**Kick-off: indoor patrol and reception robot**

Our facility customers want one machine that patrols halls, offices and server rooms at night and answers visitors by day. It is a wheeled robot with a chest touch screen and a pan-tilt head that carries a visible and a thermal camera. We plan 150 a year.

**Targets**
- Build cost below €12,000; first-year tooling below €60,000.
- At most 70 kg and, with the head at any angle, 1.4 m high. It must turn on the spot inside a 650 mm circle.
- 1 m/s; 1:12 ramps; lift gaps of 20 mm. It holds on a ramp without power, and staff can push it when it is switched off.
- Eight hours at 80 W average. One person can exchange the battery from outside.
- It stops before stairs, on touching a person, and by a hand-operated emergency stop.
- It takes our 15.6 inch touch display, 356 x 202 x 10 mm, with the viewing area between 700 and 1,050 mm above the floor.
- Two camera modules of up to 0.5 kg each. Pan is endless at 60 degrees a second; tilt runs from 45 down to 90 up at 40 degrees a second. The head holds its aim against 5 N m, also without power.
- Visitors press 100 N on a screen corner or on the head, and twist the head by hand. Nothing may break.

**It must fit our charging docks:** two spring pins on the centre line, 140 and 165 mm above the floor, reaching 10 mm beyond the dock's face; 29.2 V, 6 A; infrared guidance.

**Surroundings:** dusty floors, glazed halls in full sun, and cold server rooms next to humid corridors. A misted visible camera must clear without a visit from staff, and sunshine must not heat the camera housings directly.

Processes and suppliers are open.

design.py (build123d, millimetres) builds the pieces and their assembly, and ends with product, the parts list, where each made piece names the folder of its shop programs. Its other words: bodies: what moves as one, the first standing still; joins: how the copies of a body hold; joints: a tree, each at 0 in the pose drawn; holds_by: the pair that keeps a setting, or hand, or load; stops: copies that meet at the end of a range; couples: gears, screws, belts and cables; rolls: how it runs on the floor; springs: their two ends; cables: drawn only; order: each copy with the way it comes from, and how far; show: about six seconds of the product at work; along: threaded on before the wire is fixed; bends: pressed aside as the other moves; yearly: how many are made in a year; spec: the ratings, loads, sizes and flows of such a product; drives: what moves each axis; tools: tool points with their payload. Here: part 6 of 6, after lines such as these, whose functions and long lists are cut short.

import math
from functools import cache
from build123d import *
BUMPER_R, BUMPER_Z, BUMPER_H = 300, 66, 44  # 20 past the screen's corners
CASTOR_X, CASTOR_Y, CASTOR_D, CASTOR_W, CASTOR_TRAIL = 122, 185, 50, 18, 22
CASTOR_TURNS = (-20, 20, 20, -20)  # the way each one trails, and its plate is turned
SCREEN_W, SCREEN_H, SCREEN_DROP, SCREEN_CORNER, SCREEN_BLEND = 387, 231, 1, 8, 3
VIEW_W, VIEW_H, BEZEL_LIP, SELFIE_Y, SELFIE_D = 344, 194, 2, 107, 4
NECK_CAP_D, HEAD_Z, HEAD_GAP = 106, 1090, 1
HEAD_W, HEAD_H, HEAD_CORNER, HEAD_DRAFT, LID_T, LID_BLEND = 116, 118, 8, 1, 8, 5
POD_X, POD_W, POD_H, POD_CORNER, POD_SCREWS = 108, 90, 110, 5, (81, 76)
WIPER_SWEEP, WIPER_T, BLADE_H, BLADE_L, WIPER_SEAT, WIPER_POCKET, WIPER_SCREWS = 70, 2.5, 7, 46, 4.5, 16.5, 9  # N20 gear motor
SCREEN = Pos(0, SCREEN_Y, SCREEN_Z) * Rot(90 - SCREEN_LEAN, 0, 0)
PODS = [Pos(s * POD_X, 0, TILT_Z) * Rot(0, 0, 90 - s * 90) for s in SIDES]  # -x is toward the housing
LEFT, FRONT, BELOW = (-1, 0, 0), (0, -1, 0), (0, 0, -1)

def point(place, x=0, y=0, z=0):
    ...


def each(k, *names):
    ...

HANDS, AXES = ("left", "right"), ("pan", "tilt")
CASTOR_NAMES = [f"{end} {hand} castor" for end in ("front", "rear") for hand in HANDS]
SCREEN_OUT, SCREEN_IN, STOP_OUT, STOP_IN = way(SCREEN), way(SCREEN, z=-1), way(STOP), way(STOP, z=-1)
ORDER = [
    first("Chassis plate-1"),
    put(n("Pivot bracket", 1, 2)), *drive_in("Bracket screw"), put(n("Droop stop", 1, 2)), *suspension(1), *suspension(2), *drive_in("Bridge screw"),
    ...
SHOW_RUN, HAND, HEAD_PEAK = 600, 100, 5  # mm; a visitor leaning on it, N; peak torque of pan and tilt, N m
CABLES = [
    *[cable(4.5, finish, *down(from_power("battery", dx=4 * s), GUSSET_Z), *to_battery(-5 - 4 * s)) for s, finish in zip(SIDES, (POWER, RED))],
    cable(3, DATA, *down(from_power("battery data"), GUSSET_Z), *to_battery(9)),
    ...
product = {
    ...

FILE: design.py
    "drives": [
        *[{"joint": f"{hand} wheel", "by": each(k, "Hub stator", "Hub rotor"), "rated": 5, "peak": 12, "speed": 696, "brake": True}
          for k, hand in enumerate(HANDS, 1)],
        *[{"joint": axis, "by": each(k, "Stepper case", "Stepper shaft"), "rated": 3, "peak": HEAD_PEAK, "speed": speed}
          for k, axis, speed in ((1, "pan", 60), (2, "tilt", 40))],
        {"joint": "wiper", "by": ["Wiper motor-1", "Wiper shaft-1"], "rated": 0.06, "peak": 0.2, "speed": 140},
    ],
    "tools": [{"on": f"Camera sled-{k}", "at": point(place), "payload_kg": 0.5} for k, place in enumerate(PODS, 1)],
    # Battery, 25.6 V 30 Ah, 30 A: to the power board, through its 30 A fuse and the main relay, which the main switch pulls in.
    #   Its minus is bonded to the frame at one screw of that board. Its protection board reports charge, current and temperature by CAN.
    # Charging contacts, 29.2 V 6 A: to the battery through a diode on the power board, so that they are dead off the dock. The chassis board
    #   measures them, and steers on to the dock by its left and right infrared receivers.
    # Drive rail, 25.6 V 15 A: behind two stop relays in series, each with its coil through one closed contact of the stop button and a switch on
    #   the chassis board. The first closes on 22 ohm (1.2 A) and charges the rail, then the second bridges that; both rails are measured before
    #   each start, which finds a welded contact. Stop button, safety edge (pressed or broken) and a missing heartbeat each clear a latch in
    #   hardware, which opens both relays until the stop is acknowledged on the screen. The rail feeds the wheel driver (2 x 6.3 A, 15 A peak a
    #   motor; phases, Hall sensors and encoder in one cable through each axle; CAN from the chassis board) and, fused at 3 A, the brakes and,
    #   through the slip ring, the head board's two stepper drivers (1.2 A each). The worms hold the head.
    # Brakes, 2 x 0.25 A: through a relay that drops with the stop relays. They hold 2 x 4 N m against the 2 x 2 of a 1:12 ramp, and stop it from
    #   1 m/s in 0.31 m; the drop sensors see a step 0.45 m before a castor meets it. Holding the release button opens them, also when it is
    #   switched off, and it is pushed with no drag. Within 0.6 m of anything that lidar, cameras or sonars see, it creeps at 0.1 m/s.
    # Computer rail, 25.6 V, fused at 5 A, ahead of the stop relays: the computer (1 A), and the 12 V converter (2.5 A) for router, chassis board
    #   and both fans, which blow filtered air in over the power board and down past the computer, and out at the wheel wells.
    # Camera rail, 25.6 V 1 A, ahead of the stop relays: through the slip ring to the head board, which makes 12 V (1 A), 5 V and 3.3 V of it.
    # Chassis board: 12 V on to lidar, display and amplifier; 5 V, 1 A, and an input each for six sonar pairs, four drop sensors, safety edge and
    #   two docking sensors; a USB link to the computer. It keeps to 0.6 m/s in reverse and, by a tilt sensor of its own, down ramps.
    # Computer: USB and 5 V to depth camera, chest camera, microphones and four neck cameras; HDMI and USB to the screen board, which
    #   takes the bezel's face camera; audio to the amplifier and on to both speakers; Ethernet to the router, and from there to lidar and slip ring.
    # Head board: both steppers and both ring readers (5 V); through the cross shaft, 12 V and Ethernet to zoom block and thermal core,
    #   an H-bridge to the wiper motor (0.2 A) with inputs for its encoder, a switch to the lamp and an input for the light sensor.
    #   The slip ring ends in JST GH plugs of eight and five ways (11.3 x 4.2 at most), the pods in GH of six and four and the wiper's ZH of six
    #   (9 x 4.2 at most); they pass the spindle's and the cross shaft's bores one by one.
    # On the chassis board and on the head board, sockets of one series and size have one pin-out.
    # Cables end in keyed plugs and are tied to the posts and decks; the plugs and all but two ties are left off
    "cables": CABLES,
    "order": ORDER,
    "show": [
        {"move": {f"{name} swivel": 90 - turn for name, turn in zip(CASTOR_NAMES, CASTOR_TURNS)}, "seconds": 0.4},
        {"move": {"roll": SHOW_RUN, **{f"{name} wheel": round(math.degrees(2 * SHOW_RUN / CASTOR_D)) for name in CASTOR_NAMES}}, "seconds": 1.4},
        {"move": {"pan": 70, "tilt": -30}, "seconds": 1.2},
        {"move": {"pan": -70, "tilt": 45}, "seconds": 2.3},
        {"move": {"pan": 0, "tilt": 0}, "seconds": 1.2},
        {"move": {"wiper": WIPER_SWEEP}, "seconds": 0.5},
        {"move": {"wiper": 0}, "seconds": 0.5},
    ],
    "spec": {
        "grams": 60000,
        "size": [2 * BUMPER_R, 2 * BUMPER_R, HEAD_Z + HEAD_H + LID_T],
        "volts": 25.6, "watts": 80, "run_hours": 8,
        "loads": [
            {"on": "Screen bezel-1", "newtons": HAND, "way": SCREEN_IN, "at": point(SCREEN, VIEW_W / 2, -SCREEN_H / 2 + 10, BEZEL_LIP)},
            {"on": "Pod tube-2", "newtons": HAND, "way": list(BELOW), "at": point(PODS[1], POD_W / 2 - POD_CORNER, 0, POD_H / 2)},
            *[{"joint": axis, "newton_metres": HEAD_PEAK} for axis in AXES],
        ],
    },
}
